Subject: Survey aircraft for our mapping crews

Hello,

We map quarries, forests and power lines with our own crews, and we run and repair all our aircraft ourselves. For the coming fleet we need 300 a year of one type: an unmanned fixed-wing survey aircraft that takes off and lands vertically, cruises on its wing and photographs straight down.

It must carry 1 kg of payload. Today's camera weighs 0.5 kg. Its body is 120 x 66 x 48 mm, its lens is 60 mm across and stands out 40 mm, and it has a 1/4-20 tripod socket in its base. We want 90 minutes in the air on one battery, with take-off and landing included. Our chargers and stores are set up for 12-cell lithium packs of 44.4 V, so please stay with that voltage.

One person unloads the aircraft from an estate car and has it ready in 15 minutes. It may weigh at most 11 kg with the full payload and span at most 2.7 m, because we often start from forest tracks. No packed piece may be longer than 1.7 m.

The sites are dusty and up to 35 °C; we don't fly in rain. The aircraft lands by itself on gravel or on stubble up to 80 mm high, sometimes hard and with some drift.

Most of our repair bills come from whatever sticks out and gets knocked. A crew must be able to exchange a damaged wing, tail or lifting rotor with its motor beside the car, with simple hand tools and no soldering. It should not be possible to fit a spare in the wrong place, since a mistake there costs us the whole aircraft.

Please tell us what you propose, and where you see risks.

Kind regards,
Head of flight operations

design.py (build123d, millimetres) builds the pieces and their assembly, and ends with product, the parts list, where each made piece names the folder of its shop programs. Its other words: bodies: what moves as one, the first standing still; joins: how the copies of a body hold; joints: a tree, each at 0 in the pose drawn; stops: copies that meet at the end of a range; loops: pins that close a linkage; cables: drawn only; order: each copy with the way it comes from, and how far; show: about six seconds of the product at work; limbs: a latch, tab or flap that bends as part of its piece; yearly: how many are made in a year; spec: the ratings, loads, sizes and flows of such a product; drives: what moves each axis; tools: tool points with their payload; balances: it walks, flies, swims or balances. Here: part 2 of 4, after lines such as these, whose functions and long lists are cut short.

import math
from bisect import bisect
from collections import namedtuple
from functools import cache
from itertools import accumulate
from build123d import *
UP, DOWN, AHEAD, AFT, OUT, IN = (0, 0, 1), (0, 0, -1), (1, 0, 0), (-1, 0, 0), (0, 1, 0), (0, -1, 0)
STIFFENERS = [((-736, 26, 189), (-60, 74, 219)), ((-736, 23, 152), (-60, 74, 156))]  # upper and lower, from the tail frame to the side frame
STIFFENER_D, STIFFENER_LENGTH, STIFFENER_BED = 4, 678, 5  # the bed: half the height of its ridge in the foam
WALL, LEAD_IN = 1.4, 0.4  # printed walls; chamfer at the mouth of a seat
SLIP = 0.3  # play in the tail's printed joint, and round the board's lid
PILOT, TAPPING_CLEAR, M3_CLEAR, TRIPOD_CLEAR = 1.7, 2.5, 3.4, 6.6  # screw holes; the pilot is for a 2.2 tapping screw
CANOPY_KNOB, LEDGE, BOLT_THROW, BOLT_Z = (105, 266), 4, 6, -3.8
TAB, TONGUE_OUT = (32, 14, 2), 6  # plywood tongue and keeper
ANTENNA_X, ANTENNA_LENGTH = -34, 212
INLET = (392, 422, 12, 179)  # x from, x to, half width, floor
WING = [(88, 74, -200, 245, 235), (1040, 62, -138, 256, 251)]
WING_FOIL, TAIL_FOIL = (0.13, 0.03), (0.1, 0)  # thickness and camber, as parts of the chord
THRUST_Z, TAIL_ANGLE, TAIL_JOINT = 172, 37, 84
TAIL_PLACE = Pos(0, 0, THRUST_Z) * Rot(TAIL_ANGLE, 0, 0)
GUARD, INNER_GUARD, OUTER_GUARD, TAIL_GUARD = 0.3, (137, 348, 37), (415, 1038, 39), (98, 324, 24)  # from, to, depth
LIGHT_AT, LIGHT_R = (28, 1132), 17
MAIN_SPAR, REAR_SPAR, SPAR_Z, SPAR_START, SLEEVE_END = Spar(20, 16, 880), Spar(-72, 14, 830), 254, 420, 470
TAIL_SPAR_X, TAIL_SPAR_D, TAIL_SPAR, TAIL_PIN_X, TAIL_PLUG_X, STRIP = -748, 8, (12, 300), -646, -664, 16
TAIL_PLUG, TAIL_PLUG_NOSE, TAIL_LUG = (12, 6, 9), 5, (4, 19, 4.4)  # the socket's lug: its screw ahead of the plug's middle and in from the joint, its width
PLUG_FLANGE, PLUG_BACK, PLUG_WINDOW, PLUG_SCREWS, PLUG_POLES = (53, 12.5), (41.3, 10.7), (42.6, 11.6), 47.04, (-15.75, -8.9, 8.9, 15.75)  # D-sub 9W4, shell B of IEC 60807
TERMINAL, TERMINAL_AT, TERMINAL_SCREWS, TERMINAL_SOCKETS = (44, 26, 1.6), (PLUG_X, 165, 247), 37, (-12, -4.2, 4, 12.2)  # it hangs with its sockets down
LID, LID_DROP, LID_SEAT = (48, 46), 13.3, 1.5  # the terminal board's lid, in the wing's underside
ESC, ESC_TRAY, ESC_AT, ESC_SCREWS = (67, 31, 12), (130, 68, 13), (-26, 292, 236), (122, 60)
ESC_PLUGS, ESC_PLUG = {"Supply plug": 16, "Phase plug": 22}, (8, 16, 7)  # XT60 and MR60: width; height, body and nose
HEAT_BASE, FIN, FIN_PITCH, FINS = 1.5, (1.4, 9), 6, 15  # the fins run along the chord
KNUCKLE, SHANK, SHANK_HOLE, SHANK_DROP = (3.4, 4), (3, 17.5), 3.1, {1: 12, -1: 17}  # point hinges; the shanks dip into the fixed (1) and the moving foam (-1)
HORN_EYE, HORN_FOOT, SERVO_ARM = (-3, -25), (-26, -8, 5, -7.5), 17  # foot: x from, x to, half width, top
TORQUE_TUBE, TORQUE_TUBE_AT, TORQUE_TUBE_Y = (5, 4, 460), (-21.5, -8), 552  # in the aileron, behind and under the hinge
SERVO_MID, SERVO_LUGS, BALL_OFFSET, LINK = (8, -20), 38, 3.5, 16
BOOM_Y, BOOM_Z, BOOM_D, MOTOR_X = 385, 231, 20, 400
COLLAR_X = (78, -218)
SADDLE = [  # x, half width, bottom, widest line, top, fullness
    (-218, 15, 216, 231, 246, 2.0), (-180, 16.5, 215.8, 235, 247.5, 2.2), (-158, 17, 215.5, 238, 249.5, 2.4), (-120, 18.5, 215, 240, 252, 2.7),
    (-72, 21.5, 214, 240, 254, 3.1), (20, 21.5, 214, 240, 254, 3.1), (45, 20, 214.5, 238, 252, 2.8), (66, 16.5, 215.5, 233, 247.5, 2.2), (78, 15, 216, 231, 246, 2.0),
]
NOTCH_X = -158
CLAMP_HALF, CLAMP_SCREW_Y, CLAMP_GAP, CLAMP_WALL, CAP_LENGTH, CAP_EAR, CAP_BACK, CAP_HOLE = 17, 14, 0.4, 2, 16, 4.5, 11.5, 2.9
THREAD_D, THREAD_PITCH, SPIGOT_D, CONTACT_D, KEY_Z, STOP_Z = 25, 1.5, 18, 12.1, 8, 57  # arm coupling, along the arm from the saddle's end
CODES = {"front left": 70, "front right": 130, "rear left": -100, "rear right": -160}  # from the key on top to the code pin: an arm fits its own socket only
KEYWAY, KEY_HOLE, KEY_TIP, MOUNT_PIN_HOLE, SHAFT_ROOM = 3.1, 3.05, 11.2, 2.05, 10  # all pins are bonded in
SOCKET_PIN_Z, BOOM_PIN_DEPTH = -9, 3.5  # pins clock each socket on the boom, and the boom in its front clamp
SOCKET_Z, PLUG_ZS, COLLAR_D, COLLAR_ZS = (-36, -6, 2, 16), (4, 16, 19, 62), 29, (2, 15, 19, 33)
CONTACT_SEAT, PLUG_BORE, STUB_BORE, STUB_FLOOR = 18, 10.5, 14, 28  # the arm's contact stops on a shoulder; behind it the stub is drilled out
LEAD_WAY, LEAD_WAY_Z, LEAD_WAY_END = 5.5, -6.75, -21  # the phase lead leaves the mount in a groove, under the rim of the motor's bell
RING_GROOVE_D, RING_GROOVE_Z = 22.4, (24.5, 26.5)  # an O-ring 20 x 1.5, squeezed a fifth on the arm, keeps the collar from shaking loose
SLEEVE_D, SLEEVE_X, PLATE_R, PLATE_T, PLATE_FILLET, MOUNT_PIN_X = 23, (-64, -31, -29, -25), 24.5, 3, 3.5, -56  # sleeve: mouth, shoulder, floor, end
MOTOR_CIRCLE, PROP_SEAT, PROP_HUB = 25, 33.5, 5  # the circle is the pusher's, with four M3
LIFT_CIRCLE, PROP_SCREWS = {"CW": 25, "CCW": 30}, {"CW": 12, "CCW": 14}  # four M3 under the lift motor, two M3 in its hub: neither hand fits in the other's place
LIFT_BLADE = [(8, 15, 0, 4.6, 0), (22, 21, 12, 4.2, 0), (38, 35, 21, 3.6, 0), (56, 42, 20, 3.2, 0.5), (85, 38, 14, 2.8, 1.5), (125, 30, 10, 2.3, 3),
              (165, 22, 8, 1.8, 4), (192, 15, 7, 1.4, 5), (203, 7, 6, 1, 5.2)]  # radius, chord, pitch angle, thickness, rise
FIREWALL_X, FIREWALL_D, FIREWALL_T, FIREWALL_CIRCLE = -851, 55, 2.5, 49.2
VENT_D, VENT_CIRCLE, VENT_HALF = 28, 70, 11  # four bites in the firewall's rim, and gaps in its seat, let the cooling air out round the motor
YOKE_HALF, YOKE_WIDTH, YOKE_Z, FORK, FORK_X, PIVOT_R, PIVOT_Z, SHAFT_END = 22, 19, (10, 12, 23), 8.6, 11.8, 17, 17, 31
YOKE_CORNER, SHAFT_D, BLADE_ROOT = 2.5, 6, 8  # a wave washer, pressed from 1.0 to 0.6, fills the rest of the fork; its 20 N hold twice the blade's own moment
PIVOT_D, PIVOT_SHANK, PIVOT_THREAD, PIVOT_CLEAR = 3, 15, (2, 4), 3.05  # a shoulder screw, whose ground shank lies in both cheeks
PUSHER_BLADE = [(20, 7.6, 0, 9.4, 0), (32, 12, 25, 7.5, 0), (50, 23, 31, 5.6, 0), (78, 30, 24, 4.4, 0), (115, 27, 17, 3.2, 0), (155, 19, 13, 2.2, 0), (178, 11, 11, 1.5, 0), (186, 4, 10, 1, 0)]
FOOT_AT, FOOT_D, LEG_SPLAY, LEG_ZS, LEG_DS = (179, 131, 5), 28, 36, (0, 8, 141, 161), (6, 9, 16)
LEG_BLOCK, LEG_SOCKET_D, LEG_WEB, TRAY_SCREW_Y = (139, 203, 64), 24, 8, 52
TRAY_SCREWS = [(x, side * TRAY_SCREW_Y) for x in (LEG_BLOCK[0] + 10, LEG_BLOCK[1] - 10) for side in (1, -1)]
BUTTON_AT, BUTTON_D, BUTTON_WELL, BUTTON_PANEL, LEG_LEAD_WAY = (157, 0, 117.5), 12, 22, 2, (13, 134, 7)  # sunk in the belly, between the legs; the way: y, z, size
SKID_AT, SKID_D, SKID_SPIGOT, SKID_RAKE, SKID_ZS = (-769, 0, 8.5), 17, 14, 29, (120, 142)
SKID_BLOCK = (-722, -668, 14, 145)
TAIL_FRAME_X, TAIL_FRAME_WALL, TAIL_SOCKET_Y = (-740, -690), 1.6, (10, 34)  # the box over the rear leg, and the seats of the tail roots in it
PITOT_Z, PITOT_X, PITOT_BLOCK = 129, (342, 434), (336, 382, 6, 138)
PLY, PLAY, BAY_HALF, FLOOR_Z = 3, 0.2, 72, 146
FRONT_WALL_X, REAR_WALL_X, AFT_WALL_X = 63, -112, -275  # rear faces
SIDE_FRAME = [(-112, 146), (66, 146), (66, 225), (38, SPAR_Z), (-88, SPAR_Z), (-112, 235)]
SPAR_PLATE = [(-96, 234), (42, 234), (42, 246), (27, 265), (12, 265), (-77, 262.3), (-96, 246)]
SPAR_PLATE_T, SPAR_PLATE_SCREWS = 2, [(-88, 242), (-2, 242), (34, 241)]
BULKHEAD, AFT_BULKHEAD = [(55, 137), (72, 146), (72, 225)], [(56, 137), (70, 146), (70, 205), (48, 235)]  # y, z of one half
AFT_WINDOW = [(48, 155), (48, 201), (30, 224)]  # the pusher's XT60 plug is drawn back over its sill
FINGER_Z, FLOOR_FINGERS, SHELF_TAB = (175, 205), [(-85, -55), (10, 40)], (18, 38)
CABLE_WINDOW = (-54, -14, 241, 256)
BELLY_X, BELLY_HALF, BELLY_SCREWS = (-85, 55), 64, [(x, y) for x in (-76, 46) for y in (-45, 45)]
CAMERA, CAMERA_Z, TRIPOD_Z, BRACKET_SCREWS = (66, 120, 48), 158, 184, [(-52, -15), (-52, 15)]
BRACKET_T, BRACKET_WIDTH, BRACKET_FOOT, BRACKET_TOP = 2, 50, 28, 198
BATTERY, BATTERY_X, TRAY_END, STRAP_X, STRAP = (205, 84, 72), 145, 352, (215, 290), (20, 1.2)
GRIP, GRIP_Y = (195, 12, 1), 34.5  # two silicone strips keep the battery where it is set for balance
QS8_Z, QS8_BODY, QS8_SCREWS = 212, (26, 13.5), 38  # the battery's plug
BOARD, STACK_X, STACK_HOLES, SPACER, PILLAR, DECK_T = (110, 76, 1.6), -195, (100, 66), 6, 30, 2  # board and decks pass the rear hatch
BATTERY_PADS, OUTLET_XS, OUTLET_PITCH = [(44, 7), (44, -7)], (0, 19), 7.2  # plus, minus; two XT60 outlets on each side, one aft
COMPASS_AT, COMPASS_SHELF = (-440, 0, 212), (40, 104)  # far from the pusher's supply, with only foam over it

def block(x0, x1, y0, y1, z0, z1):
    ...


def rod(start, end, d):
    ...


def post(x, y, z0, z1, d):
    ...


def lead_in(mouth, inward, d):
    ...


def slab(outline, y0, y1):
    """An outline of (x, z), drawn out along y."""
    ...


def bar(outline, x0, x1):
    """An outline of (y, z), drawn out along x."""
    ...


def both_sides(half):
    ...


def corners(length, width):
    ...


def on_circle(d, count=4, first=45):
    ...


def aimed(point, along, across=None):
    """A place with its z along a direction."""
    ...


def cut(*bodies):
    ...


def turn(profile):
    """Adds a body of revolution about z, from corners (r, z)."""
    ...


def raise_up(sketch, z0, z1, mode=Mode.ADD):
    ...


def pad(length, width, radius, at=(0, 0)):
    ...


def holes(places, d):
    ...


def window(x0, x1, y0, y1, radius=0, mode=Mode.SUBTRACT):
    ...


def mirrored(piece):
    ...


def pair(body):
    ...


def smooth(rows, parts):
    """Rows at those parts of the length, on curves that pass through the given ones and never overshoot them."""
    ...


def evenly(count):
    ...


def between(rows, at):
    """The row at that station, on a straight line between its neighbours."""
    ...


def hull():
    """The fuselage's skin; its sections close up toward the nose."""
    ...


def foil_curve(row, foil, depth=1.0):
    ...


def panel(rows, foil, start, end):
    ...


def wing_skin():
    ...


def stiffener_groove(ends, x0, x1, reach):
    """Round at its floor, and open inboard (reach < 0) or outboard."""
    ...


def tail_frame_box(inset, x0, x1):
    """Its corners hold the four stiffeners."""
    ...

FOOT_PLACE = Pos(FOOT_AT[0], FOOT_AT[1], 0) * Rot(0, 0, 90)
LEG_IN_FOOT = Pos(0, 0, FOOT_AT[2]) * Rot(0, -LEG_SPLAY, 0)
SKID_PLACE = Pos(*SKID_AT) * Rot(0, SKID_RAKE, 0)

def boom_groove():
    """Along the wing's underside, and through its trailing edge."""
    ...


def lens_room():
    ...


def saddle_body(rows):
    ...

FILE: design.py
@cache
def make_saddle_left():
    """The fairing under the wing that covers the boom's clamps. It stays on the boom, and cradles the caps while that is off."""
    rows = smooth(SADDLE, evenly(16))
    room = [(x, half - WALL, bottom + WALL, mid, top + 12, full) for x, half, bottom, mid, top, full in rows]
    back, half = -BOOM_D / 2 - CLAMP_WALL, CAP_LENGTH / 2 + SLIP
    cradle = block(-half - WALL, half + WALL, -7, 7, -20, back + 1.5).cut(block(-half, half, -8, 8, back, 0))
    with BuildPart() as p:
        add(saddle_body(rows))
        cut(panel(WING, WING_FOIL, BOOM_Y - 40, BOOM_Y + 40).cut(*boom_groove()))
        cut(block(NOTCH_X, 0, BOOM_Y - 40, BOOM_Y + 40, BOOM_Z + 13.5, 280))
        cradles = [Pos(spar.x, BOOM_Y, BOOM_Z) * cradle for spar in (MAIN_SPAR, REAR_SPAR)]
        cut((saddle_body(room) & block(NOTCH_X + 8, 52, BOOM_Y - 40, BOOM_Y + 40, 200, 280)).cut(*cradles))
        cut(*(rod((x0, BOOM_Y, BOOM_Z), (x1, BOOM_Y, BOOM_Z), THREAD_D + 0.2) for x0, x1 in ((COLLAR_X[0] + 1, MAIN_SPAR.x + 15), (REAR_SPAR.x - 15, COLLAR_X[1] - 1))))
        cut(*(post(spar.x, BOOM_Y + side * CLAMP_SCREW_Y, 205, BOOM_Z - 5, 5) for spar in (MAIN_SPAR, REAR_SPAR) for side in (1, -1)))  # for the key
    return p.part


def make_saddle_right():
    return mirrored(make_saddle_left())


def make_controller_tray():
    length, width, height = ESC_TRAY
    boss, sill = 7.5, 3
    with BuildPart() as p:
        with BuildSketch():
            Rectangle(length, width)
            Rectangle(length - 2 * boss, width - 2 * WALL, mode=Mode.SUBTRACT)
        extrude(amount=height)
        with BuildSketch(Plane.XY.offset(sill)):
            Rectangle(length, width - 2 * WALL)
        extrude(amount=height, mode=Mode.SUBTRACT)  # the leads pass over both ends
        with BuildSketch(), GridLocations(*ESC_SCREWS, 2, 2):
            Rectangle(7, 7)
        extrude(amount=7)
        with GridLocations(*ESC_SCREWS, 2, 2):
            Hole(PILOT / 2)
    return p.part


def make_board_lid():
    """Lies flush in the wing's underside; its two pillars clamp the terminal board, at z = 0."""
    length, width = (size - SLIP for size in LID)
    screws = [(side * TERMINAL_SCREWS / 2, 0) for side in (1, -1)]
    with BuildPart() as p:
        with BuildSketch(), Locations(*screws):
            Circle(3.7)
        extrude(amount=-LID_DROP)
        with BuildSketch(Plane.XY.offset(-LID_DROP)):
            RectangleRounded(length, width, 1)
        extrude(amount=WALL)
        with Locations(*(aimed((x, y, -LID_DROP), DOWN) for x, y in screws)):
            CounterBoreHole(TAPPING_CLEAR / 2, 2.3, LID_DROP - LID_SEAT)
    return p.part


def make_servo_frame():
    with BuildPart() as p:
        with BuildSketch(Plane.XY.offset(5)):
            RectangleRounded(34, 48, 2)
            window(-18, -8, -11, 11)  # the lead's way
        extrude(amount=1)
        with BuildSketch(Plane.XY.offset(1)), GridLocations(0, SERVO_LUGS + 0.3, 1, 2):
            Rectangle(10, 7.7)
        extrude(amount=4)
        with GridLocations(0, SERVO_LUGS, 1, 2):
            Hole(PILOT / 2)
    return p.part


def make_horn():
    x0, x1, half, top = HORN_FOOT
    x, z = HORN_EYE
    with BuildPart() as p:
        with BuildSketch(Plane.XY.offset(top)):
            window(x0, x1, -half, half, mode=Mode.ADD)
        extrude(amount=-5)
        with BuildSketch(Plane.XZ):
            Polygon((x0 + 2, top - 4), (x - 1.5, z - 2.8), (x + 2.8, z + 1.5), (x1, top - 4), align=None)
            with Locations(HORN_EYE):
                Circle(3.3)
                Circle(1.1, mode=Mode.SUBTRACT)
        extrude(amount=1, both=True)
        with BuildSketch(Plane.XZ), Locations(TORQUE_TUBE_AT):
            Circle(TORQUE_TUBE[0] / 2 + 0.05)
        extrude(amount=half, both=True, mode=Mode.SUBTRACT)  # the bed of the aileron's torque tube
    return p.part


def led_place():
    return aimed((LIGHT_AT[0], LIGHT_AT[1] - LIGHT_R + 4.5, 261), (0, 1, 0), (0, 0, 1))


@cache
def make_lens_left():
    with BuildPart() as p:
        add(wing_skin())
        add(lens_room(), mode=Mode.INTERSECT)
        cut(led_place() * post(0, 0, -6, 1, 4.2), led_place() * post(0, 0, 0, 6, 3.2))
    return p.part


def make_lens_right():
    return mirrored(make_lens_left())


def make_nose_inlet():
    """A sunk scoop that cools the battery and the boards."""
    x0, x1, half, floor = INLET
    with BuildPart() as p:
        add(hull())
        add(block(x0, x1, -half, half, floor, 240), mode=Mode.INTERSECT)
        cut(slab([(x1 - 1.5, 240), (x1 - 1.5, 204), (x0 + 14, 200), (x0 + 14, floor + 1.5), (x0 - 1, floor + 1.5), (x0 - 1, floor + 9), (x0 + 3, floor + 9), (x0 + 3, 211),
                  (x0 + 14, 211), (x0 + 14, 240)], 2.5 - half, half - 2.5))
    return p.part


def make_leg_block():
    """A tub in the belly; its middle web carries the legs' moment from socket to socket, and two ribs carry the feet's drag to its ends."""
    x0, x1, half = LEG_BLOCK
    (_, _, mouth, floor), d, (lead_y, lead_z, lead_d) = LEG_ZS, LEG_DS[2] + 0.2, LEG_LEAD_WAY
    top, leg, button = FLOOR_Z - PLY, FOOT_PLACE * LEG_IN_FOOT, Pos(*BUTTON_AT)
    socket = leg * post(0, 0, mouth, floor + 1.6, LEG_SOCKET_D) & block(x0, x1, 0, half, 95, top)
    keep = [block(FOOT_AT[0] - LEG_WEB / 2, FOOT_AT[0] + LEG_WEB / 2, -half, half, 100, top + 1), *(post(x, y, 100, top + 1, 9) for x, y in TRAY_SCREWS),
            *pair(block(x0, x1, TRAY_SCREW_Y - LEG_WEB, TRAY_SCREW_Y, 100, top + 1)), button * post(0, 0, -10, BUTTON_PANEL, BUTTON_WELL + 3)]
    with BuildPart() as p:
        add(hull())
        add(block(x0, x1, -half, half, 95, top), mode=Mode.INTERSECT)
        cut((Pos(0, 0, WALL + 0.2) * hull() & block(x0 + WALL, x1 - WALL, WALL - half, half - WALL, 95, top + 1)).cut(*keep))
        add(pair(socket))
        cut(*pair(leg * post(0, 0, mouth - 15, floor + 0.3, d)), *pair(leg * post(0, 0, mouth - 15, mouth, d + 1)), *(post(x, y, top - 7, top, 4) for x, y in TRAY_SCREWS))
        cut(*pair(leg * lead_in((0, 0, mouth), UP, d)))
        cut(button * post(0, 0, -10, 0, BUTTON_WELL), button * post(0, 0, 0, BUTTON_PANEL + 1, BUTTON_D + SLIP))
        cut(rod((x0 - 1, lead_y, lead_z), (x1 + 1, lead_y, lead_z), lead_d))  # for the leads of airspeed sensor and arming button
    return p.part


def make_foot():
    with BuildPart() as p:
        with BuildSketch(Plane.XZ):
            with BuildLine():
                Polyline((0, 10), (0, 0), (FOOT_D / 2 - 4, 0))
                ThreePointArc((FOOT_D / 2 - 4, 0), (FOOT_D / 2, 2.6), (FOOT_D / 2 - 2, 5.4))
                Polyline((FOOT_D / 2 - 2, 5.4), (3, 10), (0, 10))
            make_face()
        revolve(axis=Axis.Z)
        add(LEG_IN_FOOT * post(0, 0, 0, LEG_ZS[1], LEG_DS[1] + 1.5))
        cut(LEG_IN_FOOT * post(0, 0, -0.3, 12, LEG_DS[0] + 0.2), LEG_IN_FOOT * lead_in((0, 0, LEG_ZS[1]), DOWN, LEG_DS[0] + 0.2))
    return p.part


def tail_frame():
    """A box that ties the stiffeners, the rear leg and both tail spars together."""
    (x0, x1), (floor, mouth), bore = TAIL_FRAME_X, TAIL_SOCKET_Y, TAIL_SPAR_D + 2 * WALL + SLIP
    corner_bosses = [body for ends in STIFFENERS for body in pair(rod(between(ends, x0 - 5), between(ends, x1 + 5), STIFFENER_D + 2 * TAIL_FRAME_WALL + 1))]
    _, y, z = between(STIFFENERS[0], x0)
    vee = [(0, THRUST_Z - 7), *both_sides([(y - 1, z - 4), (y - 1, z + STIFFENER_D - 0.5)])]
    with BuildPart() as p:
        add(tail_frame_box(0, x0, x1))
        cut(tail_frame_box(TAIL_FRAME_WALL, x0 - 1, x1 + 1).cut(*corner_bosses))
        add([*pair(TAIL_PLACE * rod((TAIL_SPAR_X, 0, 0), (TAIL_SPAR_X, mouth, 0), bore + 3.6)), bar(vee, TAIL_SPAR_X + 3, x0 + 2)])
        cut(*pair(TAIL_PLACE * rod((TAIL_SPAR_X, floor - SLIP, 0), (TAIL_SPAR_X, mouth + 10, 0), bore)), *pair(TAIL_PLACE * lead_in((TAIL_SPAR_X, mouth, 0), IN, bore)))
        cut(*(groove for ends in STIFFENERS for groove in pair(stiffener_groove(ends, ends[0][0] - 1, x1 + 1, 6))))
    return p.part


def make_skid_block():
    """The rear leg's socket and fairing, in one piece with the tail frame."""
    x0, x1, half, top = SKID_BLOCK
    (mouth, floor), d = SKID_ZS, SKID_SPIGOT + 0.2
    frame_floor = STIFFENERS[1][0][2] - STIFFENER_D + 1
    with BuildPart() as p:
        add(hull())
        add(slab([(x0, 95), (x1, 95), (x1, top - 6), (TAIL_FRAME_X[1] - 1, frame_floor), (x0, frame_floor)], -half, half), mode=Mode.INTERSECT)
        for x, z, length, width in ((-708, 116, 22, 18), (-703, 123, 30, 20), (-695, 131, 52, 26)):
            with BuildSketch(Plane((x, 0, z))):
                Ellipse(length / 2, width / 2)
        loft()
        cut(*(block(x0 + WALL, x1 - WALL, side * 1.5, side * (half - WALL), 132, top + 10) for side in (1, -1)))  # leaves a web over the socket
        add([SKID_PLACE * post(0, 0, mouth, floor + 1.8, SKID_D + 2), tail_frame()])
        cut(SKID_PLACE * post(0, 0, mouth - 15, mouth, 40), SKID_PLACE * post(0, 0, mouth - 1, floor + 0.3, d))
        cut(SKID_PLACE * lead_in((0, 0, mouth), UP, d))
    return p.part


def make_pitot_holder():
    x0, x1, half, top = PITOT_BLOCK
    with BuildPart() as p:
        add(rod((x0, 0, PITOT_Z), (x1, 0, PITOT_Z), 2 * half))
        add(block(x0, x1, -half, half, PITOT_Z, top))
        chamfer(p.edges().filter_by(GeomType.CIRCLE).group_by(Axis.X)[-1], 2.5)
        cut(rod((x0, 0, PITOT_Z), (x1 + 1, 0, PITOT_Z), 4.2), rod((x0 - 1, 0, PITOT_Z), (PITOT_X[0], 0, PITOT_Z), 8))
    return p.part


# ======================================== Turned and milled pieces ========================================

def socket_profile():
    """Outside and inside as (r, z), each from the boom's end to the arm's."""
    back, tube, web, face = SOCKET_Z
    r, seat = THREAD_D / 2, BOOM_D / 2 + 0.05
    return ([(r - 0.5, back), (r, back + 0.5), (r, face - 1), (r - 1, face)],
            [(seat + 0.5, back), (seat, back + 0.5), (seat, tube), (CONTACT_D / 2, tube), (CONTACT_D / 2, web), (SPIGOT_D / 2, web), (SPIGOT_D / 2, face - 0.5), (SPIGOT_D / 2 + 0.5, face)])


def boom_socket(station):
    outside, inside = socket_profile()
    with BuildPart() as p:
        turn(outside + inside[::-1])
        for angle in (0, CODES[station]):  # for the key, and for the code pin
            with BuildSketch(Plane.YZ.rotated((0, 0, angle)).offset(SPIGOT_D / 2 - 2)):
                with Locations((0, KEY_Z + 6.5)):
                    SlotCenterToCenter(15, KEYWAY, rotation=90)
            extrude(amount=10, mode=Mode.SUBTRACT)
        cut(rod((0, 0, SOCKET_PIN_Z), (THREAD_D, 0, SOCKET_PIN_Z), KEY_HOLE))
    return p.part


def make_boom_socket_front_left():
    return boom_socket("front left")


def make_boom_socket_front_right():
    return boom_socket("front right")


def make_boom_socket_rear_left():
    return boom_socket("rear left")


def make_boom_socket_rear_right():
    return boom_socket("rear right")


def plug_profile():
    nose, face, back, end = PLUG_ZS
    spigot, stub, flange, seat, bore = SPIGOT_D / 2 - 0.025, BOOM_D / 2 - 1.05, 11.5, CONTACT_D / 2, PLUG_BORE / 2
    return ([(spigot - 0.6, nose), (spigot, nose + 0.6), (spigot, face), (flange, face), (flange, back), (stub, back), (stub, end - 0.6), (stub - 0.6, end)],
            [(seat + LEAD_IN, nose), (seat, nose + LEAD_IN), (seat, CONTACT_SEAT), (bore, CONTACT_SEAT),
             (bore, STUB_FLOOR - (STUB_BORE / 2 - bore) * math.tan(math.radians(20))), (STUB_BORE / 2, STUB_FLOOR), (STUB_BORE / 2, end)])


def make_arm_plug():
    """Drilled for the key and for all four code pins, of which each arm gets its own."""
    outside, inside = plug_profile()
    with BuildPart() as p:
        turn(outside + inside[::-1])
        cut(*(Rot(0, 0, angle) * rod((4, 0, KEY_Z), (12, 0, KEY_Z), KEY_HOLE) for angle in (0, *CODES.values())), rod((0, 0, STOP_Z), (12, 0, STOP_Z), 2))
    return p.part


def collar_profile():
    mouth, thread, shoulder, end = COLLAR_ZS
    r, bore, neck = COLLAR_D / 2, THREAD_D / 2, BOOM_D / 2 + 0.15
    return ([(r - 0.4, mouth), (r, mouth + 0.4), (r, end - 1), (r - 1, end)],
            [(bore, mouth), (bore, thread), (bore + 0.1, thread), (bore + 0.1, shoulder), (neck, shoulder), (neck, end - 0.4), (neck + 0.4, end)])


def make_collar():
    outside, inside = collar_profile()
    with BuildPart() as p:
        turn(outside + inside[::-1])
        cut(post(0, 0, *RING_GROOVE_Z, RING_GROOVE_D))
    return p.part


def leg_profile():
    """It runs into its socket at its full size, without a shoulder."""
    (z0, z1, z2, z3), (toe, thin, thick) = LEG_ZS, (d / 2 for d in LEG_DS)
    return [(toe - 0.5, z0), (toe, z0 + 0.5), (toe, z1), (thin, z1), (thick, z2), (thick, z3 - 0.8), (thick - 0.8, z3)]


def make_front_leg():
    with BuildPart() as p:
        turn([(0, LEG_ZS[0]), *leg_profile(), (0, LEG_ZS[3])])
    return p.part


def skid_profile():
    (mouth, end), r, spigot = SKID_ZS, SKID_D / 2, SKID_SPIGOT / 2
    return [(r, 0), (r, mouth), (spigot, mouth), (spigot, end - 0.8), (spigot - 0.8, end)]


def make_rear_leg():
    with BuildPart() as p:
        Sphere(SKID_D / 2, arc_size2=0, align=(Align.CENTER, Align.CENTER, Align.MAX))
        turn([(0, 0), *skid_profile(), (0, SKID_ZS[1])])
    return p.part


def boom_clamp(spar):
    """Bonded on a spar's sleeve; the boom lies across it underneath."""
    rise, half, bore = SPAR_Z - BOOM_Z, spar.d / 2 + CLAMP_WALL, spar.d / 2 + 0.05
    with BuildPart() as p:
        with BuildSketch(Plane.XZ):
            window(-half, half, CLAMP_GAP, rise, mode=Mode.ADD)
            with Locations((0, rise)):
                Circle(half)
                Circle(bore, mode=Mode.SUBTRACT)
        extrude(amount=CLAMP_HALF, both=True)
        chamfer(p.edges().filter_by(GeomType.CIRCLE).filter_by(lambda edge: abs(edge.radius - bore) < 0.01), LEAD_IN)
        with BuildSketch(Plane.YZ):
            Circle(BOOM_D / 2)
        extrude(amount=half, both=True, mode=Mode.SUBTRACT)
        with Locations(Plane((0, 0, CLAMP_GAP), x_dir=AHEAD, z_dir=DOWN)), GridLocations(0, 2 * CLAMP_SCREW_Y, 1, 2):
            Hole(2.5 / 2, 8.6)  # M2.5
        if spar is MAIN_SPAR:
            cut(post(0, 0, 0, BOOM_D / 2 + BOOM_PIN_DEPTH, KEY_HOLE))
    return p.part


def make_front_clamp():
    return boom_clamp(MAIN_SPAR)


def make_rear_clamp():
    return boom_clamp(REAR_SPAR)


def make_clamp_cap():
    with BuildPart() as p:
        with BuildSketch(Plane.YZ):
            window(-CLAMP_HALF, CLAMP_HALF, -CAP_EAR, -CLAMP_GAP, mode=Mode.ADD)
            window(-CAP_BACK, CAP_BACK, -BOOM_D / 2 - CLAMP_WALL, -CAP_EAR, mode=Mode.ADD)
            Circle(BOOM_D / 2, mode=Mode.SUBTRACT)
        extrude(amount=CAP_LENGTH / 2, both=True)
        with GridLocations(0, 2 * CLAMP_SCREW_Y, 1, 2):
            Hole(CAP_HOLE / 2)
    return p.part


def motor_mount(hand):
    mouth, shoulder, floor, end = SLEEVE_X
    r = SLEEVE_D / 2
    with BuildPart() as p:
        with BuildSketch(Plane.XY.offset(-r)) as plate:
            Circle(PLATE_R)
            window(shoulder, 0, -r, r, mode=Mode.ADD)
            fillet([v for v in plate.vertices() if shoulder + 1 < v.X < 0], PLATE_FILLET)
            holes([(0, 0)], SHAFT_ROOM)
            holes(on_circle(LIFT_CIRCLE[hand]), M3_CLEAR)
        extrude(amount=PLATE_T)
        with BuildSketch(Plane.YZ.offset(mouth)):
            Circle(r)
        extrude(amount=end - mouth)
        with BuildSketch(Plane.YZ.offset(shoulder)):
            window(-r, r, -r, 0, mode=Mode.ADD)
        extrude(amount=end - shoulder)
        with Locations(aimed((mouth, 0, 0), AFT)):
            Hole(BOOM_D / 2 + 0.05, floor - mouth)
        cut(lead_in((mouth, 0, 0), AHEAD, BOOM_D + 0.1), rod((floor, 0, LEAD_WAY_Z), (LEAD_WAY_END, 0, LEAD_WAY_Z), LEAD_WAY))
        with Locations((MOUNT_PIN_X, 0, r)):
            Hole(MOUNT_PIN_HOLE / 2)
    return p.part


def make_motor_mount_cw():
    return motor_mount("CW")


def make_motor_mount_ccw():
    return motor_mount("CCW")


def make_yoke():
    """Carries the pusher's two folding blades; the floor of each fork stops its blade when it is open."""
    bottom, web, top = YOKE_Z
    with BuildPart() as p:
        with BuildSketch(Plane.XY.offset(bottom)):
            RectangleRounded(2 * YOKE_HALF, YOKE_WIDTH, YOKE_CORNER)
            Circle(SHAFT_D / 2, mode=Mode.SUBTRACT)
        extrude(amount=top - bottom)
        chamfer(p.edges().filter_by(GeomType.CIRCLE).group_by(SortBy.RADIUS)[-1].group_by(Axis.Z)[0], LEAD_IN)
        with BuildSketch(Plane.XY.offset(web)):
            with PolarLocations(FORK_X + 10, 2):
                SlotCenterToCenter(20, FORK)
        extrude(amount=top - web, mode=Mode.SUBTRACT)
        with Locations(*(aimed((way * PIVOT_R, way * YOKE_WIDTH / 2, PIVOT_Z), (0, way, 0)) for way in (1, -1))):
            CounterBoreHole(PIVOT_THREAD[0] / 2, PIVOT_CLEAR / 2, PIVOT_SHANK + 0.2, YOKE_WIDTH)  # M2 in the far cheek
        cut(rod((0, 0, PIVOT_Z), (0, YOKE_WIDTH, PIVOT_Z), 3))  # M3, for the set screw
    return p.part


# ======================================== Flat pieces ========================================

def sheet(sketch, thickness):
    with BuildPart() as p:
        extrude(sketch, thickness, dir=(0, 0, 1))
    return p.part


def make_side_frame():
    with BuildSketch() as s:
        Polygon(*SIDE_FRAME, align=None)
        for spar in (MAIN_SPAR, REAR_SPAR):
            holes([(spar.x, SPAR_Z)], spar.d - 1)  # the joiners bear in the spar plate only
        window(*CABLE_WINDOW[:3], SPAR_Z + 5, 3)
        window(-95, -32, 168, 206, 10)
        window(-16, 48, 165, 222, 10)
        holes(SPAR_PLATE_SCREWS, M3_CLEAR)
        for x in (FRONT_WALL_X, REAR_WALL_X):
            window(x, x + PLY, FINGER_Z[0] - PLAY / 2, FINGER_Z[1] + PLAY / 2)
        for x0, x1 in FLOOR_FINGERS:
            window(x0 - PLAY / 2, x1 + PLAY / 2, FLOOR_Z, FLOOR_Z + PLY)
        half = (STIFFENER_D + PLAY) / 2
        for ends in STIFFENERS:
            (x0, _, z0), (x1, _, z1) = between(ends, REAR_WALL_X - 1), between(ends, ends[1][0] + 1)
            Polygon((x0, z0 - half), (x1, z1 - half), (x1, z1 + half), (x0, z0 + half), align=None, mode=Mode.SUBTRACT)
    return sheet(s.sketch, PLY)


def spar_plate_blank():
    with BuildSketch() as s:
        Polygon(*SPAR_PLATE, align=None)
        fillet(s.vertices(), 4)
        for spar in (MAIN_SPAR, REAR_SPAR):
            holes([(spar.x, SPAR_Z)], spar.d - 1.8)
        window(*CABLE_WINDOW, 3)
    return s.sketch


def make_spar_plate():
    """Bonded and screwed to a side frame; the fuselage hangs from the joiners by it."""
    with BuildPart() as p:
        extrude(spar_plate_blank(), SPAR_PLATE_T, dir=UP)
        with Locations(*SPAR_PLATE_SCREWS):
            Hole(3 / 2)  # M3
    return p.part


def stiffener_notches(x):
    """In a bulkhead, open to its edges."""
    length = 30
    for ends in STIFFENERS:
        _, y, z = between(ends, x)
        with Locations(*((side * (y + length / 2), z) for side in (1, -1))):
            SlotCenterToCenter(length, STIFFENER_D + 1.5 * PLAY, mode=Mode.SUBTRACT)


def shelf_slots(z):
    for side in (1, -1):
        window(side * (SHELF_TAB[0] - PLAY / 2), side * (SHELF_TAB[1] + PLAY / 2), z - PLAY / 2, z + PLY + PLAY / 2)


def bulkhead_blank():
    Polygon(*both_sides(BULKHEAD), align=None)
    window(-BAY_HALF - PLY, BAY_HALF + PLY, *FINGER_Z, mode=Mode.ADD)


def make_front_bulkhead():
    with BuildSketch() as s:
        bulkhead_blank()
        for side in (1, -1):
            window(side * 22, side * 56, 156, 190, 8)
        with Locations((0, QS8_Z)):
            Rectangle(*(size + 2 * PLAY for size in QS8_BODY), mode=Mode.SUBTRACT)
        holes([(side * QS8_SCREWS / 2, QS8_Z) for side in (1, -1)], M3_CLEAR)
        shelf_slots(FLOOR_Z - PLY)
    return sheet(s.sketch, PLY)


def make_rear_bulkhead():
    with BuildSketch() as s:
        bulkhead_blank()
        window(-58, 58, 158, 215, 8)
        stiffener_notches(REAR_WALL_X)
        shelf_slots(FLOOR_Z)
    return sheet(s.sketch, PLY)


def make_aft_bulkhead():
    with BuildSketch() as s:
        Polygon(*both_sides(AFT_BULKHEAD), align=None)
        Polygon(*both_sides(AFT_WINDOW), align=None, mode=Mode.SUBTRACT)
        stiffener_notches(AFT_WALL_X)
        shelf_slots(FLOOR_Z)
    return sheet(s.sketch, PLY)


def make_bay_floor():
    with BuildSketch() as s:
        window(REAR_WALL_X + PLY, FRONT_WALL_X, -BAY_HALF, BAY_HALF, mode=Mode.ADD)
        for x0, x1 in FLOOR_FINGERS:
            window(x0, x1, -BAY_HALF - PLY, BAY_HALF + PLY, mode=Mode.ADD)
        window(-66, 37, -62, 62, 3)
        holes(BELLY_SCREWS, 4.5)
    return sheet(s.sketch, PLY)


def make_shelf():
    with BuildSketch() as s:
        window(AFT_WALL_X + PLY, REAR_WALL_X, -60, 60, mode=Mode.ADD)
        for side in (1, -1):
            window(AFT_WALL_X, REAR_WALL_X + PLY, side * SHELF_TAB[0], side * SHELF_TAB[1], mode=Mode.ADD)
        window(STACK_X - 42, STACK_X + 25, -26, 26, 8)
        window(-134, -122, -8, 8, 3)
        holes([(STACK_X + x, y) for x, y in corners(*STACK_HOLES)], M3_CLEAR)
    return sheet(s.sketch, PLY)


def make_deck():
    with BuildSketch() as s:
        RectangleRounded(*BOARD[:2], 5)
        holes(corners(*STACK_HOLES), M3_CLEAR)
        window(-20, 20, -8, 8, 6)
    return sheet(s.sketch, DECK_T)


def make_compass_shelf():
    return sheet(pad(*COMPASS_SHELF, 2), DECK_T)


def make_camera_plate():
    with BuildSketch() as s:
        window(*BELLY_X, -BELLY_HALF, BELLY_HALF, 3, mode=Mode.ADD)
        holes([(0, 0)], 64)
        holes(BELLY_SCREWS + BRACKET_SCREWS, M3_CLEAR)
    return sheet(s.sketch, PLY)


def make_hatch_tab():
    return sheet(pad(*TAB[:2], 2), TAB[2])


def make_antenna_pad():
    with BuildSketch() as s:
        RectangleRounded(29, 29, 3)
        holes([(0, 0)], 6.6)
    return sheet(s.sketch, 2)


def make_battery_tray():
    with BuildSketch() as s:
        ear = [(50, LEG_BLOCK[0] - 7), (TRAY_SCREW_Y + 6, LEG_BLOCK[0] + 4), (TRAY_SCREW_Y + 6, LEG_BLOCK[1] - 4), (50, LEG_BLOCK[1] + 7)]
        Polygon(*[(x, y) for y, x in both_sides([(50, FRONT_WALL_X + PLY), *ear, (50, 306), (44, 310), (44, TRAY_END)])], align=None)
        for side in (1, -1):
            window(FRONT_WALL_X, 80, side * SHELF_TAB[0], side * SHELF_TAB[1], mode=Mode.ADD)
            holes([(FRONT_WALL_X + PLY, side * y) for y in (SHELF_TAB[0] - 2, SHELF_TAB[1] + 2)], 4)  # reliefs
            for x in STRAP_X:
                window(x - STRAP[0] / 2 - 2, x + STRAP[0] / 2 + 2, side * (BATTERY[1] / 2 - 1), side * (BATTERY[1] / 2 + 3), 1.9)
        for x0, x1 in ((78, 162), (192, 246), (274, 340)):
            window(x0, x1, -28, 28, 8)
        holes(TRAY_SCREWS, M3_CLEAR)
    return sheet(s.sketch, PLY)


def heat_section():
    """The extrusion's corners; the controllers lie on z = 0."""
    half, (thick, high) = ESC_TRAY[0] / 2 - SLIP, FIN
    outline = [(half, 0), (-half, 0), (-half, -HEAT_BASE)]
    for x in (FIN_PITCH * (k - (FINS - 1) / 2) for k in range(FINS)):
        outline += [(x - thick / 2, -HEAT_BASE), (x - thick / 2, -HEAT_BASE - high), (x + thick / 2, -HEAT_BASE - high), (x + thick / 2, -HEAT_BASE)]
    return [*outline, (half, -HEAT_BASE)]


def make_heat_plate():
    with BuildPart() as p:
        with BuildSketch(Plane.XZ):
            Polygon(*heat_section(), align=None)
        extrude(amount=ESC_TRAY[1] / 2 - SLIP, both=True)
        with GridLocations(*ESC_SCREWS, 2, 2):
            Hole(TAPPING_CLEAR / 2)
    return p.part


def make_hub_plate():
    """Its two slots take the screws of either hand."""
    inner, outer = (d / 2 for d in PROP_SCREWS.values())
    with BuildSketch() as s:
        SlotOverall(22, 13)
        with Locations(*((side * (inner + outer) / 2, 0) for side in (1, -1))):
            SlotCenterToCenter(outer - inner, 3.2, mode=Mode.SUBTRACT)
    return sheet(s.sketch, 2)


def make_firewall():
    with BuildSketch() as s:
        Circle(FIREWALL_D / 2)
        holes([(0, 0)], 11)
        holes(on_circle(MOTOR_CIRCLE), M3_CLEAR)
        holes(on_circle(FIREWALL_CIRCLE), TAPPING_CLEAR)
        holes(on_circle(VENT_CIRCLE, first=0), VENT_D)
    return sheet(s.sketch, FIREWALL_T)


def make_camera_bracket():
    """Its origin lies under the bend, in the face that the camera is screwed to."""
    with BuildPart() as p:
        with BuildSketch(Plane.XZ) as section:
            window(-BRACKET_FOOT, 0, 0, BRACKET_T, mode=Mode.ADD)
            window(-BRACKET_T, 0, 0, BRACKET_TOP - FLOOR_Z, mode=Mode.ADD)
            for inset in (0, BRACKET_T):
                fillet(section.vertices().sort_by_distance((-inset, inset, 0))[0], 2 * BRACKET_T - inset)
        extrude(amount=BRACKET_WIDTH / 2, both=True)
        with Locations(aimed((0, 0, TRIPOD_Z - FLOOR_Z), AHEAD)):
            Hole(TRIPOD_CLEAR / 2)
        with Locations(*[(x + CAMERA[0] / 2, y) for x, y in BRACKET_SCREWS]):
            Hole(M3_CLEAR / 2)
    return p.part


def make_power_board():
    with BuildSketch() as s:
        RectangleRounded(*BOARD[:2], 3)
        holes(corners(*STACK_HOLES), 3.2)
        holes(BATTERY_PADS, 4.4)
    return sheet(s.sketch, BOARD[2])


def make_terminal_board():
    with BuildSketch() as s:
        RectangleRounded(*TERMINAL[:2], 2)
        holes([(side * TERMINAL_SCREWS / 2, 0) for side in (1, -1)], TAPPING_CLEAR)
    return sheet(s.sketch, TERMINAL[2])


# ======================================== Bought pieces ========================================

def screw(d, length, head, drive, point=0.0):
    """head: corners (r, z) from the bearing face up; drive: across the socket's flats and its depth."""
    tip = [(0, -length), (0.2, -length), (d / 2, point - length)] if point else [(0, -length), (0.38 * d, -length), (d / 2, 0.12 * d - length)]
    with BuildPart() as p:
        turn([*tip, (d / 2, head[0][1]), *head[head[0][0] == d / 2:], (0, head[-1][1])])
        with BuildSketch(Plane.XY.offset(head[-1][1])):
            RegularPolygon(drive[0] / 2, 6, major_radius=False)
        extrude(amount=-drive[1], mode=Mode.SUBTRACT)
    return p.part


def cap_screw(d, length):
    r = {2.5: 2.25, 3: 2.75}[d]
    return screw(d, length, [(r, 0), (r, 0.9 * d), (r - 0.1 * d, d)], (d - 0.5, 0.55 * d))


def button_screw(length):
    return screw(3, length, [(2.85, 0), (2.85, 0.25), (2.3, 1.05), (1.3, 1.65)], (2, 1))


def pan_screw(length):
    return screw(2, length, [(2, 0), (2, 0.7), (1.2, 1.6)], (1.3, 0.9))


def tapping_screw(length):
    return screw(2.2, length, [(2.1, 0), (2.1, 1.06), (1.4, 1.83)], (1.5, 1), point=1.76)


def make_pivot_screw():
    (d, length), r = PIVOT_THREAD, PIVOT_D / 2
    with BuildPart() as p:
        turn([(0, -PIVOT_SHANK - length), (d / 2 - 0.25, -PIVOT_SHANK - length), (d / 2, 0.25 - PIVOT_SHANK - length), (d / 2, -PIVOT_SHANK), (r - 0.2, -PIVOT_SHANK), (r, 0.2 - PIVOT_SHANK),
              (r, 0), (2.5, 0), (2.5, 1.8), (2.3, 2), (0, 2)])
        with BuildSketch(Plane.XY.offset(2)):
            RegularPolygon(1, 6, major_radius=False)
        extrude(amount=-1.3, mode=Mode.SUBTRACT)
    return p.part

def make_set_screw():
    with BuildPart() as p:
        turn([(0, -4), (1.15, -4), (1.5, -3.64), (1.5, 0), (0.8, 0), (0.8, -1.5), (0, -1.5)])
    return p.part


def nut(d, flats, height):
    with BuildPart() as p:
        with BuildSketch():
            RegularPolygon(flats / 2, 6, major_radius=False)
            Circle(d / 2, mode=Mode.SUBTRACT)
        extrude(amount=height)
    return p.part


def make_lock_nut():
    with BuildPart() as p:
        add(nut(3, 5.5, 2.4))
        turn([(1.5, 2.4), (2.6, 2.4), (2.2, 4), (1.5, 4)])
    return p.part


def make_collar_ring():
    with BuildPart() as p:
        Torus((BOOM_D + 1.5) / 2, 1.5 / 2)
    return p.part


def dowel(d, length):
    with BuildPart() as p:
        turn([(0, 0), (0.4 * d, 0), (d / 2, 0.1 * d), (d / 2, length - 0.1 * d), (0.4 * d, length), (0, length)])
    return p.part


def pushrod(length):
    return revolved((0, 0), (1, 0), (1, -length), (0, -length))


def revolved(*profile):
    with BuildPart() as p:
        turn(list(profile))
    return p.part


def tube(outer, bore, length, *openings):
    with BuildPart() as p:
        Cylinder(outer / 2, length, align=(Align.CENTER, Align.CENTER, Align.MIN))
        chamfer(p.edges().filter_by(GeomType.CIRCLE), 0.3)
        if bore:
            Hole(bore / 2)
        cut(*openings)
    return p.part


def case(length, width, height, radius=2):
    with BuildPart() as p:
        raise_up(pad(length, width, radius), 0, height)
        chamfer(p.edges().group_by(Axis.Z)[-1], min(1, radius / 2))
    return p.part


def standoff(length):
    """M3, male and female."""
    with BuildPart() as p:
        with BuildSketch():
            RegularPolygon(2.5, 6, major_radius=False)
        extrude(amount=length)
        add(post(0, 0, -6, 0, 3))
        cut(post(0, 0, length - 5, length, 3))
    return p.part


def guard(rows, foil, start, end, depth):
    """Erosion tape round a leading edge."""
    def section(y):
        row = between(rows, y)
        inner = foil_curve(row, foil, depth / (row[1] - row[2]))
        outer = Edge.make_spline([inner @ f - (inner % f).cross(Vector(0, 1, 0)) * GUARD for f in evenly(33)])
        return Wire([inner, Edge.make_line(inner @ 1, outer @ 1), outer, Edge.make_line(outer @ 0, inner @ 0)])
    with BuildPart() as p:
        add(Solid.make_loft([section(start), section(end)], ruled=True))
    return p.part


def blade(rows):
    """Along x; it leads with its +y edge."""
    sections = []
    for r, chord, pitch, thickness, rise in rows:
        place = Pos(r, 0, rise) * Rot(pitch, 0, 0) * Pos(0, -0.12 * max(chord - 15, 0), 0)
        half = [(chord / 2 * c, thickness / 2 * s * (1 + 0.25 * c)) for c, s in on_circle(2, 12, 0)[:7]]
        sections.append(place * Wire([Edge.make_spline([(0, y, side * z) for y, z in half], parameters=list(range(7))) for side in (1, -1)]))
    return Solid.make_loft(sections)


def lift_propeller(hand):
    one = Pos(0, 0, PROP_HUB / 2) * blade([(r, chord, pitch, min(thick, 4), rise) for r, chord, pitch, thick, rise in smooth(LIFT_BLADE, evenly(14))])
    with BuildPart() as p:
        add([post(0, 0, 0, PROP_HUB, 23), one, Rot(0, 0, 180) * one])
        cut(post(0, 0, -1, 9, 4.05), *(post(side * PROP_SCREWS[hand] / 2, 0, -1, 9, 3.1) for side in (1, -1)))
    return p.part if hand == "CCW" else mirrored(p.part)


def make_pusher_blade():
    """Its origin is its pivot; z points aft."""
    with BuildPart() as p:
        half = BLADE_ROOT / 2
        add([rod((0, -half, 0), (0, half, 0), 9.9), block(0, 21, -half, half, -4.95, 4.95), blade(smooth([(r, c, -a, min(t, 8.4), z) for r, c, a, t, z in PUSHER_BLADE], evenly(14)))])
        cut(rod((0, -5, 0), (0, 5, 0), 3.06))
    return p.part


def lift_stator(hand):
    with BuildPart() as p:
        turn([(4, 0), (20, 0), (22.5, 2.5), (22.5, 5.5), (7, 5.5), (7, 25), (2.03, 25), (2.03, 2.5), (4, 2.5)])
        cut(*(post(x, y, 0, 5.5, 3) for x, y in on_circle(LIFT_CIRCLE[hand])))
    return p.part


def make_lift_winding():
    with BuildPart() as p:
        turn([(7, 7), (20, 7), (20, 25), (7, 25)])
        with BuildSketch(Plane.XY.offset(7)):
            with PolarLocations(16, 12):
                Rectangle(10, 1.2)
        extrude(amount=18, mode=Mode.SUBTRACT)
    return p.part


def lift_rotor(hand):
    with BuildPart() as p:
        turn([(0, 0.6), (3.5, 0.6), (3.5, 2.4), (2, 2.4), (2, 25.1), (10, 25.1), (10, 29.3), (20.5, 26), (20.5, 6), (23.5, 6), (23.5, 26), (22.5, 27.2), (11, 31.5),
              (10, PROP_SEAT), (2, PROP_SEAT), (2, PROP_SEAT + 4), (0, PROP_SEAT + 4)])
        with BuildSketch(Plane.XY.offset(25.5)):
            with PolarLocations(16, 6):
                SlotOverall(11.5, 7.5, rotation=90)
        extrude(amount=8, mode=Mode.SUBTRACT)
        cut(*(post(side * PROP_SCREWS[hand] / 2, 0, PROP_SEAT - 6.5, PROP_SEAT, 3) for side in (1, -1)))
    return p.part


def make_pusher_stator():
    with BuildPart() as p:
        turn([(3.03, 0), (21, 0), (21, -6.5), (17.5, -6.5), (17.5, -37), (3.03, -37)])
        cut(*(post(x, y, -6.5, 0, 3) for x, y in on_circle(MOTOR_CIRCLE)))
    return p.part


def make_pusher_rotor():
    with BuildPart() as p:
        turn([(0, -44), (17, -44), (21.2, -40), (21.2, -7), (18, -7), (18, -39), (5, -39), (5, -37.1), (3, -37.1), (3, 0.1), (4.5, 0.1), (4.5, YOKE_Z[0]), (2.99, YOKE_Z[0]),
              (2.99, YOKE_Z[2]), (3, YOKE_Z[2]), (3, SHAFT_END), (1.5, SHAFT_END), (1.5, SHAFT_END - 7), (0, SHAFT_END - 7)])
        cut(block(-4, 4, 2.5, 4, PIVOT_Z - 3, PIVOT_Z + 3))
    return p.part


def make_servo():
    """Its shaft is z; the arm swings in z = 0."""
    x, z = SERVO_MID
    with BuildPart() as p:
        raise_up(pad(30, 10, 1, (x, 0)), z - 15, -4)
        add(block(x - 22, x + 22, -1, 1, z - 3, z + 3))
        cut(post(0, 0, -12, -4, 4.06), post(0, 0, -14, -12, 6.2), *(rod((x + side * SERVO_LUGS / 2, -2, z), (x + side * SERVO_LUGS / 2, 2, z), 2.4) for side in (1, -1)))
    return p.part


def make_servo_arm():
    with BuildPart() as p:
        turn([(0, -13.9), (3, -13.9), (3, -12.1), (2, -12.1), (2, -3.9), (3.5, -3.9), (3.5, 1), (0, 1)])
        raise_up(pad(SERVO_ARM + 5, 5, 2.4, (SERVO_ARM / 2, 0)), -1, 1)
        cut(post(SERVO_ARM, 0, -2, 2, 2.05))
    return p.part


def make_link_ball():
    with BuildPart() as p:
        Sphere(2.4)
        Cylinder(1.5, 5)
        Hole(1.02)
    return p.part


def make_link():
    with BuildPart() as p:
        Cylinder(3.6, 2.6)
        add([block(0, 7, -1.6, 1.6, -1.3, 1.3), rod((6, 0, 0), (LINK, 0, 0), 4)])
        Sphere(2.43, mode=Mode.SUBTRACT)
        cut(rod((LINK - 9, 0, 0), (LINK, 0, 0), 2))
    return p.part


def hinge_half(way):
    """The fork with the pin (1), or the eye that turns on it (-1). The shanks are barbed"""
    (knuckle, width), (d, length) = KNUCKLE, SHANK
    spans = [(-width / 2, -0.85), (0.85, width / 2)] if way > 0 else [(-0.8, 0.8)]
    with BuildPart() as p:
        add(rod((way * 2.2, 0, 0), (way * length, 0, 0), d))
        chamfer(p.edges().filter_by(GeomType.CIRCLE).sort_by_distance((way * length, 0, 0))[0], 1)
        for y0, y1 in spans:
            add([rod((0, y0, 0), (0, y1, 0), knuckle), block(0, way * 2.4, max(y0, -1.3), min(y1, 1.3), -0.7, 0.7)])
        add(rod((0, -1.5, 0), (0, 1.5, 0), 1 if way > 0 else 1.06), mode=Mode.ADD if way > 0 else Mode.SUBTRACT)
    return p.part


def make_bolt_housing():
    with BuildPart() as p:
        add(block(-16, 14, -6, 6, -7, 0))
        cut(rod((-17, 0, BOLT_Z), (13.2, 0, BOLT_Z), 3.08), block(-1.5, BOLT_THROW + 1.5, -1.54, 1.54, BOLT_Z, 1))
    return p.part


def make_hatch_bolt():
    with BuildPart() as p:
        turn([(0, BOLT_Z), (1.4, BOLT_Z), (1.4, 0.3), (3, 0.3), (3, 18.7), (2.2, 19.5), (0, 19.5)])
        add([rod((-25, 0, BOLT_Z), (7, 0, BOLT_Z), 3), block(-1.5, 1.5, -1.4, 1.4, BOLT_Z, 0.3)])
    return p.part


def d_sub(shroud):
    with BuildPart() as p:
        raise_up(pad(*PLUG_FLANGE, 1), 0, 1)
        raise_up(pad(*PLUG_BACK, 2), -9, 0)
        raise_up(pad(40, 9.4, 2.8) if shroud else pad(38.4, 7.9, 2), 1, 6.8)
        if shroud:
            raise_up(pad(39, 8.4, 2.2), 1, 6.8, Mode.SUBTRACT)
        cut(*(post(side * PLUG_SCREWS / 2, 0, -1, 2, 3.1) for side in (1, -1)))
    return p.part


def make_battery_socket():
    """Its flange lies behind the bulkhead, so that it comes out with the power board."""
    width, height = QS8_BODY
    with BuildPart() as p:
        raise_up(pad(QS8_SCREWS + 8, height + 3.5, 3), -3, 0)
        raise_up(pad(width, height, 2), -10, 15)
        raise_up(pad(width - 2.6, height - 2.6, 1.5), 3, 15, Mode.SUBTRACT)
        cut(*(post(side * QS8_SCREWS / 2, 0, -4, 1, 3.2) for side in (1, -1)))
    return p.part


def make_battery_plug():
    width, height = QS8_BODY
    with BuildPart() as p:
        raise_up(pad(width - 2.56, height - 2.56, 1.52), 3, 15)  # tight in its socket
        raise_up(pad(width, height, 2), 15, 31)
    return p.part


def make_arm_socket():
    """Stops on its flange; the boom socket's pin enters its groove."""
    web = SOCKET_Z[2]
    with BuildPart() as p:
        turn([(0, -12), (6, -12), (6, web), (8, web), (8, web + 1), (4.25, web + 1), (4.25, 8.5), (3.75, 9), (0, 9)])
        cut(block(4.4, 7, -KEYWAY / 2, KEYWAY / 2, -12, SOCKET_PIN_Z + 3))
    return p.part


def make_arm_contact():
    """Stops on the arm plug's shoulder; the key enters its groove."""
    with BuildPart() as p:
        turn([(0, 10), (4.3, 10), (4.3, PLUG_ZS[0]), (6, PLUG_ZS[0]), (6, CONTACT_SEAT), (0, CONTACT_SEAT)])
        cut(block(5.1, 7, -KEYWAY / 2, KEYWAY / 2, 0, CONTACT_SEAT))
    return p.part


def make_tail_socket():
    """z points at the joint, and is 0 there."""
    (width, height, depth), (lug_x, lug_z, lug) = TAIL_PLUG, TAIL_LUG
    with BuildPart() as p:
        raise_up(pad(width, height, 0.6), -depth, 0)
        raise_up(pad(width - 1.8, height - 1.8, 0.6), -TAIL_PLUG_NOSE - 1, 0, Mode.SUBTRACT)
        add(block(lug_x - lug / 2, width / 2, -height / 2, height / 2, -lug_z - 3, -depth + 0.5))
        cut(rod((lug_x, -height, -lug_z), (lug_x, height, -lug_z), PILOT))
    return p.part


def make_tail_plug():
    width, height, depth = TAIL_PLUG
    with BuildPart() as p:
        raise_up(pad(width, height, 0.6), 0, depth)
        raise_up(pad(width - 2, height - 2, 0.6), -TAIL_PLUG_NOSE, 0)
        chamfer(p.edges().group_by(Axis.Z)[0], 0.5)
    return p.part


def make_lift_controller():
    """Its supply socket looks inboard, its motor socket outboard."""
    height, _, nose = ESC_PLUG
    with BuildPart() as p:
        add(case(*ESC))
        for way, width in zip((-1, 1), ESC_PLUGS.values()):
            with BuildSketch(Plane((way * ESC[0] / 2, 0, ESC[2] / 2), x_dir=OUT, z_dir=(way, 0, 0))):
                RectangleRounded(width - 2, height - 2, 1)
            extrude(amount=-nose, mode=Mode.SUBTRACT)
    return p.part


def controller_plug(width):
    height, body, nose = ESC_PLUG
    with BuildPart() as p:
        raise_up(pad(width - 1.96, height - 1.96, 1.02), -nose, 0)  # tight in its socket
        raise_up(pad(width, height, 1.5), 0, body)
    return p.part


def make_battery():
    with BuildPart() as p:
        Box(*BATTERY, align=(Align.MIN, Align.CENTER, Align.MIN))
        fillet(p.edges().filter_by(Axis.X).group_by(Axis.Z)[-1], 4)
    return p.part


def make_grip_strip():
    with BuildPart() as p:
        Box(*GRIP, align=(Align.CENTER, Align.CENTER, Align.MIN))
    return p.part


def make_strap():
    """Round the battery and under the tray."""
    (width, thickness), half, top = STRAP, BATTERY[1] / 2, GRIP[2] + BATTERY[2]
    with BuildPart() as p:
        with BuildSketch(Plane.YZ):
            for grow, mode in ((thickness, Mode.ADD), (0, Mode.SUBTRACT)):
                with BuildSketch(mode=mode) as loop:
                    window(-half - grow, half + grow, -PLY - grow, top + grow, mode=Mode.ADD)
                    fillet(loop.vertices().group_by(Axis.Y)[-1], 4 + grow)
        extrude(amount=width / 2, both=True)
    return p.part


def make_camera():
    with BuildPart() as p:
        raise_up(pad(*CAMERA[:2], 6), 0, CAMERA[2])
        turn([(0, 0), (30, 0), (30, -38), (28, -40), (24, -40), (22, -37), (0, -37)])
        cut(rod((-CAMERA[0] / 2, 0, TRIPOD_Z - CAMERA_Z), (7 - CAMERA[0] / 2, 0, TRIPOD_Z - CAMERA_Z), 6.35))  # tripod socket 1/4-20
    return p.part


def make_antenna_socket():
    """SMA, 1/4-36, through the middle hatch; z = 0 is the pad's top."""
    with BuildPart() as p:
        with BuildSketch(Plane.XY.offset(-2)):
            RegularPolygon(4, 6, major_radius=False)
        extrude(amount=-2.5)
        add([post(0, 0, -2, 18, 6.35), post(0, 0, -9, -4, 4)])
    return p.part


def make_arming_button():
    """z = 0 is the panel's outer face."""
    r = BUTTON_D / 2
    with BuildPart() as p:
        turn([(0, -14), (r - 1, -14), (r - 1, -11), (r, -11), (r, 0), (7.5, 0), (7.5, 1), (6.5, 2), (4.8, 2), (4.8, 1.5), (4.4, 1.5), (4.4, 3), (0, 3.3)])
    return p.part


def make_antenna():
    """With its knuckle."""
    return revolved((0, 10), (6, 10), (6.5, 12), (6.4, 30), (5, 32), (5, 36), (6.3, 38), (6.2, 51), (5.6, 53), (4.8, 125), (2.4, ANTENNA_LENGTH - 2), (1.5, ANTENNA_LENGTH), (0, ANTENNA_LENGTH))


def make_led():
    with BuildPart() as p:
        turn([(0, 0), (1.9, 0), (1.9, 1), (1.5, 1), (1.5, 3.7), (1, 4.8), (0, 5.16)])
        add(block(-1.5, 1.5, -0.25, 0.25, -4, 0))
    return p.part


def finned(length, width, height):
    """A controller whose lower face is ribbed."""
    with BuildPart() as p:
        add(case(length, width, height))
        cut(*(block(-length, length, y - 1, y + 1, -1, 2.5) for y in range(-12, 13, 4)))
    return p.part


# ======================================== Where each copy goes, and in what order ========================================

PLACES, BODIES, JOINS, JOINTS, STOPS, LOOPS, LIMBS, DRIVES, CABLES = {}, {"airframe": []}, [], [], [], [], [], [], []
RED, BLACK, SIGNAL, HOSE = "#b3261e rubber", "black rubber", "#8a6a3a plastic", "#e4e6e4 rubber"
SERVO_CORES = ((-1.4, BLACK), (0, RED), (1.4, SIGNAL))


def put(piece, place=Location(), body=None):
    PLACES.setdefault(piece, []).append(place)
    name = f"{piece}-{len(PLACES[piece])}"
    if body:
        BODIES.setdefault(body, []).append(name)
    return name


def join(how, name, *others):
    JOINS.extend([name, other, how] for other in others)
    return name


def numbers(vector):
    return [round(v, 4) for v in Vector(vector)]


def step(names, way=None, travel=0, **more):
    return {"put": [names] if isinstance(names, str) else list(names), **({"from": numbers(way), "travel": travel} if way else {}), **more}


def group(name, steps, way, travel, **more):
    return [{"group": name, "steps": steps}, step("@" + name, way, travel, **more)]


def cable(d, finish, *through):
    CABLES.append({"d": d, "finish": finish, "through": [["airframe", numbers(point), numbers(Vector(way).normalized())] for point, way in through]})


class Side:
    """Places what is laid out for the left side on either side. What both sides share is symmetric about its own xz plane."""

    def __init__(self, name, frame=Location()):
        self.name, self.frame, self.sign = name, frame, 1 if name == "left" else -1

    def on(self, frame):
        return Side(self.name, self.frame * frame)

    def point(self, point=(0, 0, 0)):
        x, y, z = (self.frame * Pos(*point)).position
        return Vector(x, self.sign * y, z)

    def way(self, way):
        return self.point(way) - self.point()

    def place(self, place=Location()):
        here = self.on(place)
        return aimed(here.point(), here.way(UP), here.way(AHEAD))

    def put(self, piece, place=Location(), body=None):
        return put(piece, self.place(place), body)

    def own(self, piece, body=None):
        return self.put(f"{piece} {self.name}", body=body)

    def step(self, names, way, travel, **more):
        return step(names, self.way(way), travel, **more)

    def group(self, name, steps, way, travel, **more):
        return group(f"{name} {self.name}", steps, self.way(way), travel, **more)

    def cable(self, d, finish, *through):
        cable(d, finish, *((self.point(point), self.way(way)) for point, way in through))


LEFT, RIGHT = Side("left"), Side("right")
N = {}  # copies that later steps are joined to


def along_y(x, y, z):
    return aimed((x, y, z), OUT, AHEAD)


def hinge(name, on, at, axis, **more):
    JOINTS.append({"name": name, "type": "hinge", "on": on, "moves": name, "at": numbers(at), "axis": numbers(axis), **more})


def linkage_length(surface):
    return math.hypot(surface.servo[0] - HORN_EYE[0], surface.servo[1] - SERVO_ARM - HORN_EYE[1])


def pushrod_length(surface):
    return 2 * round((linkage_length(surface) - 2 * LINK + 14) / 2)
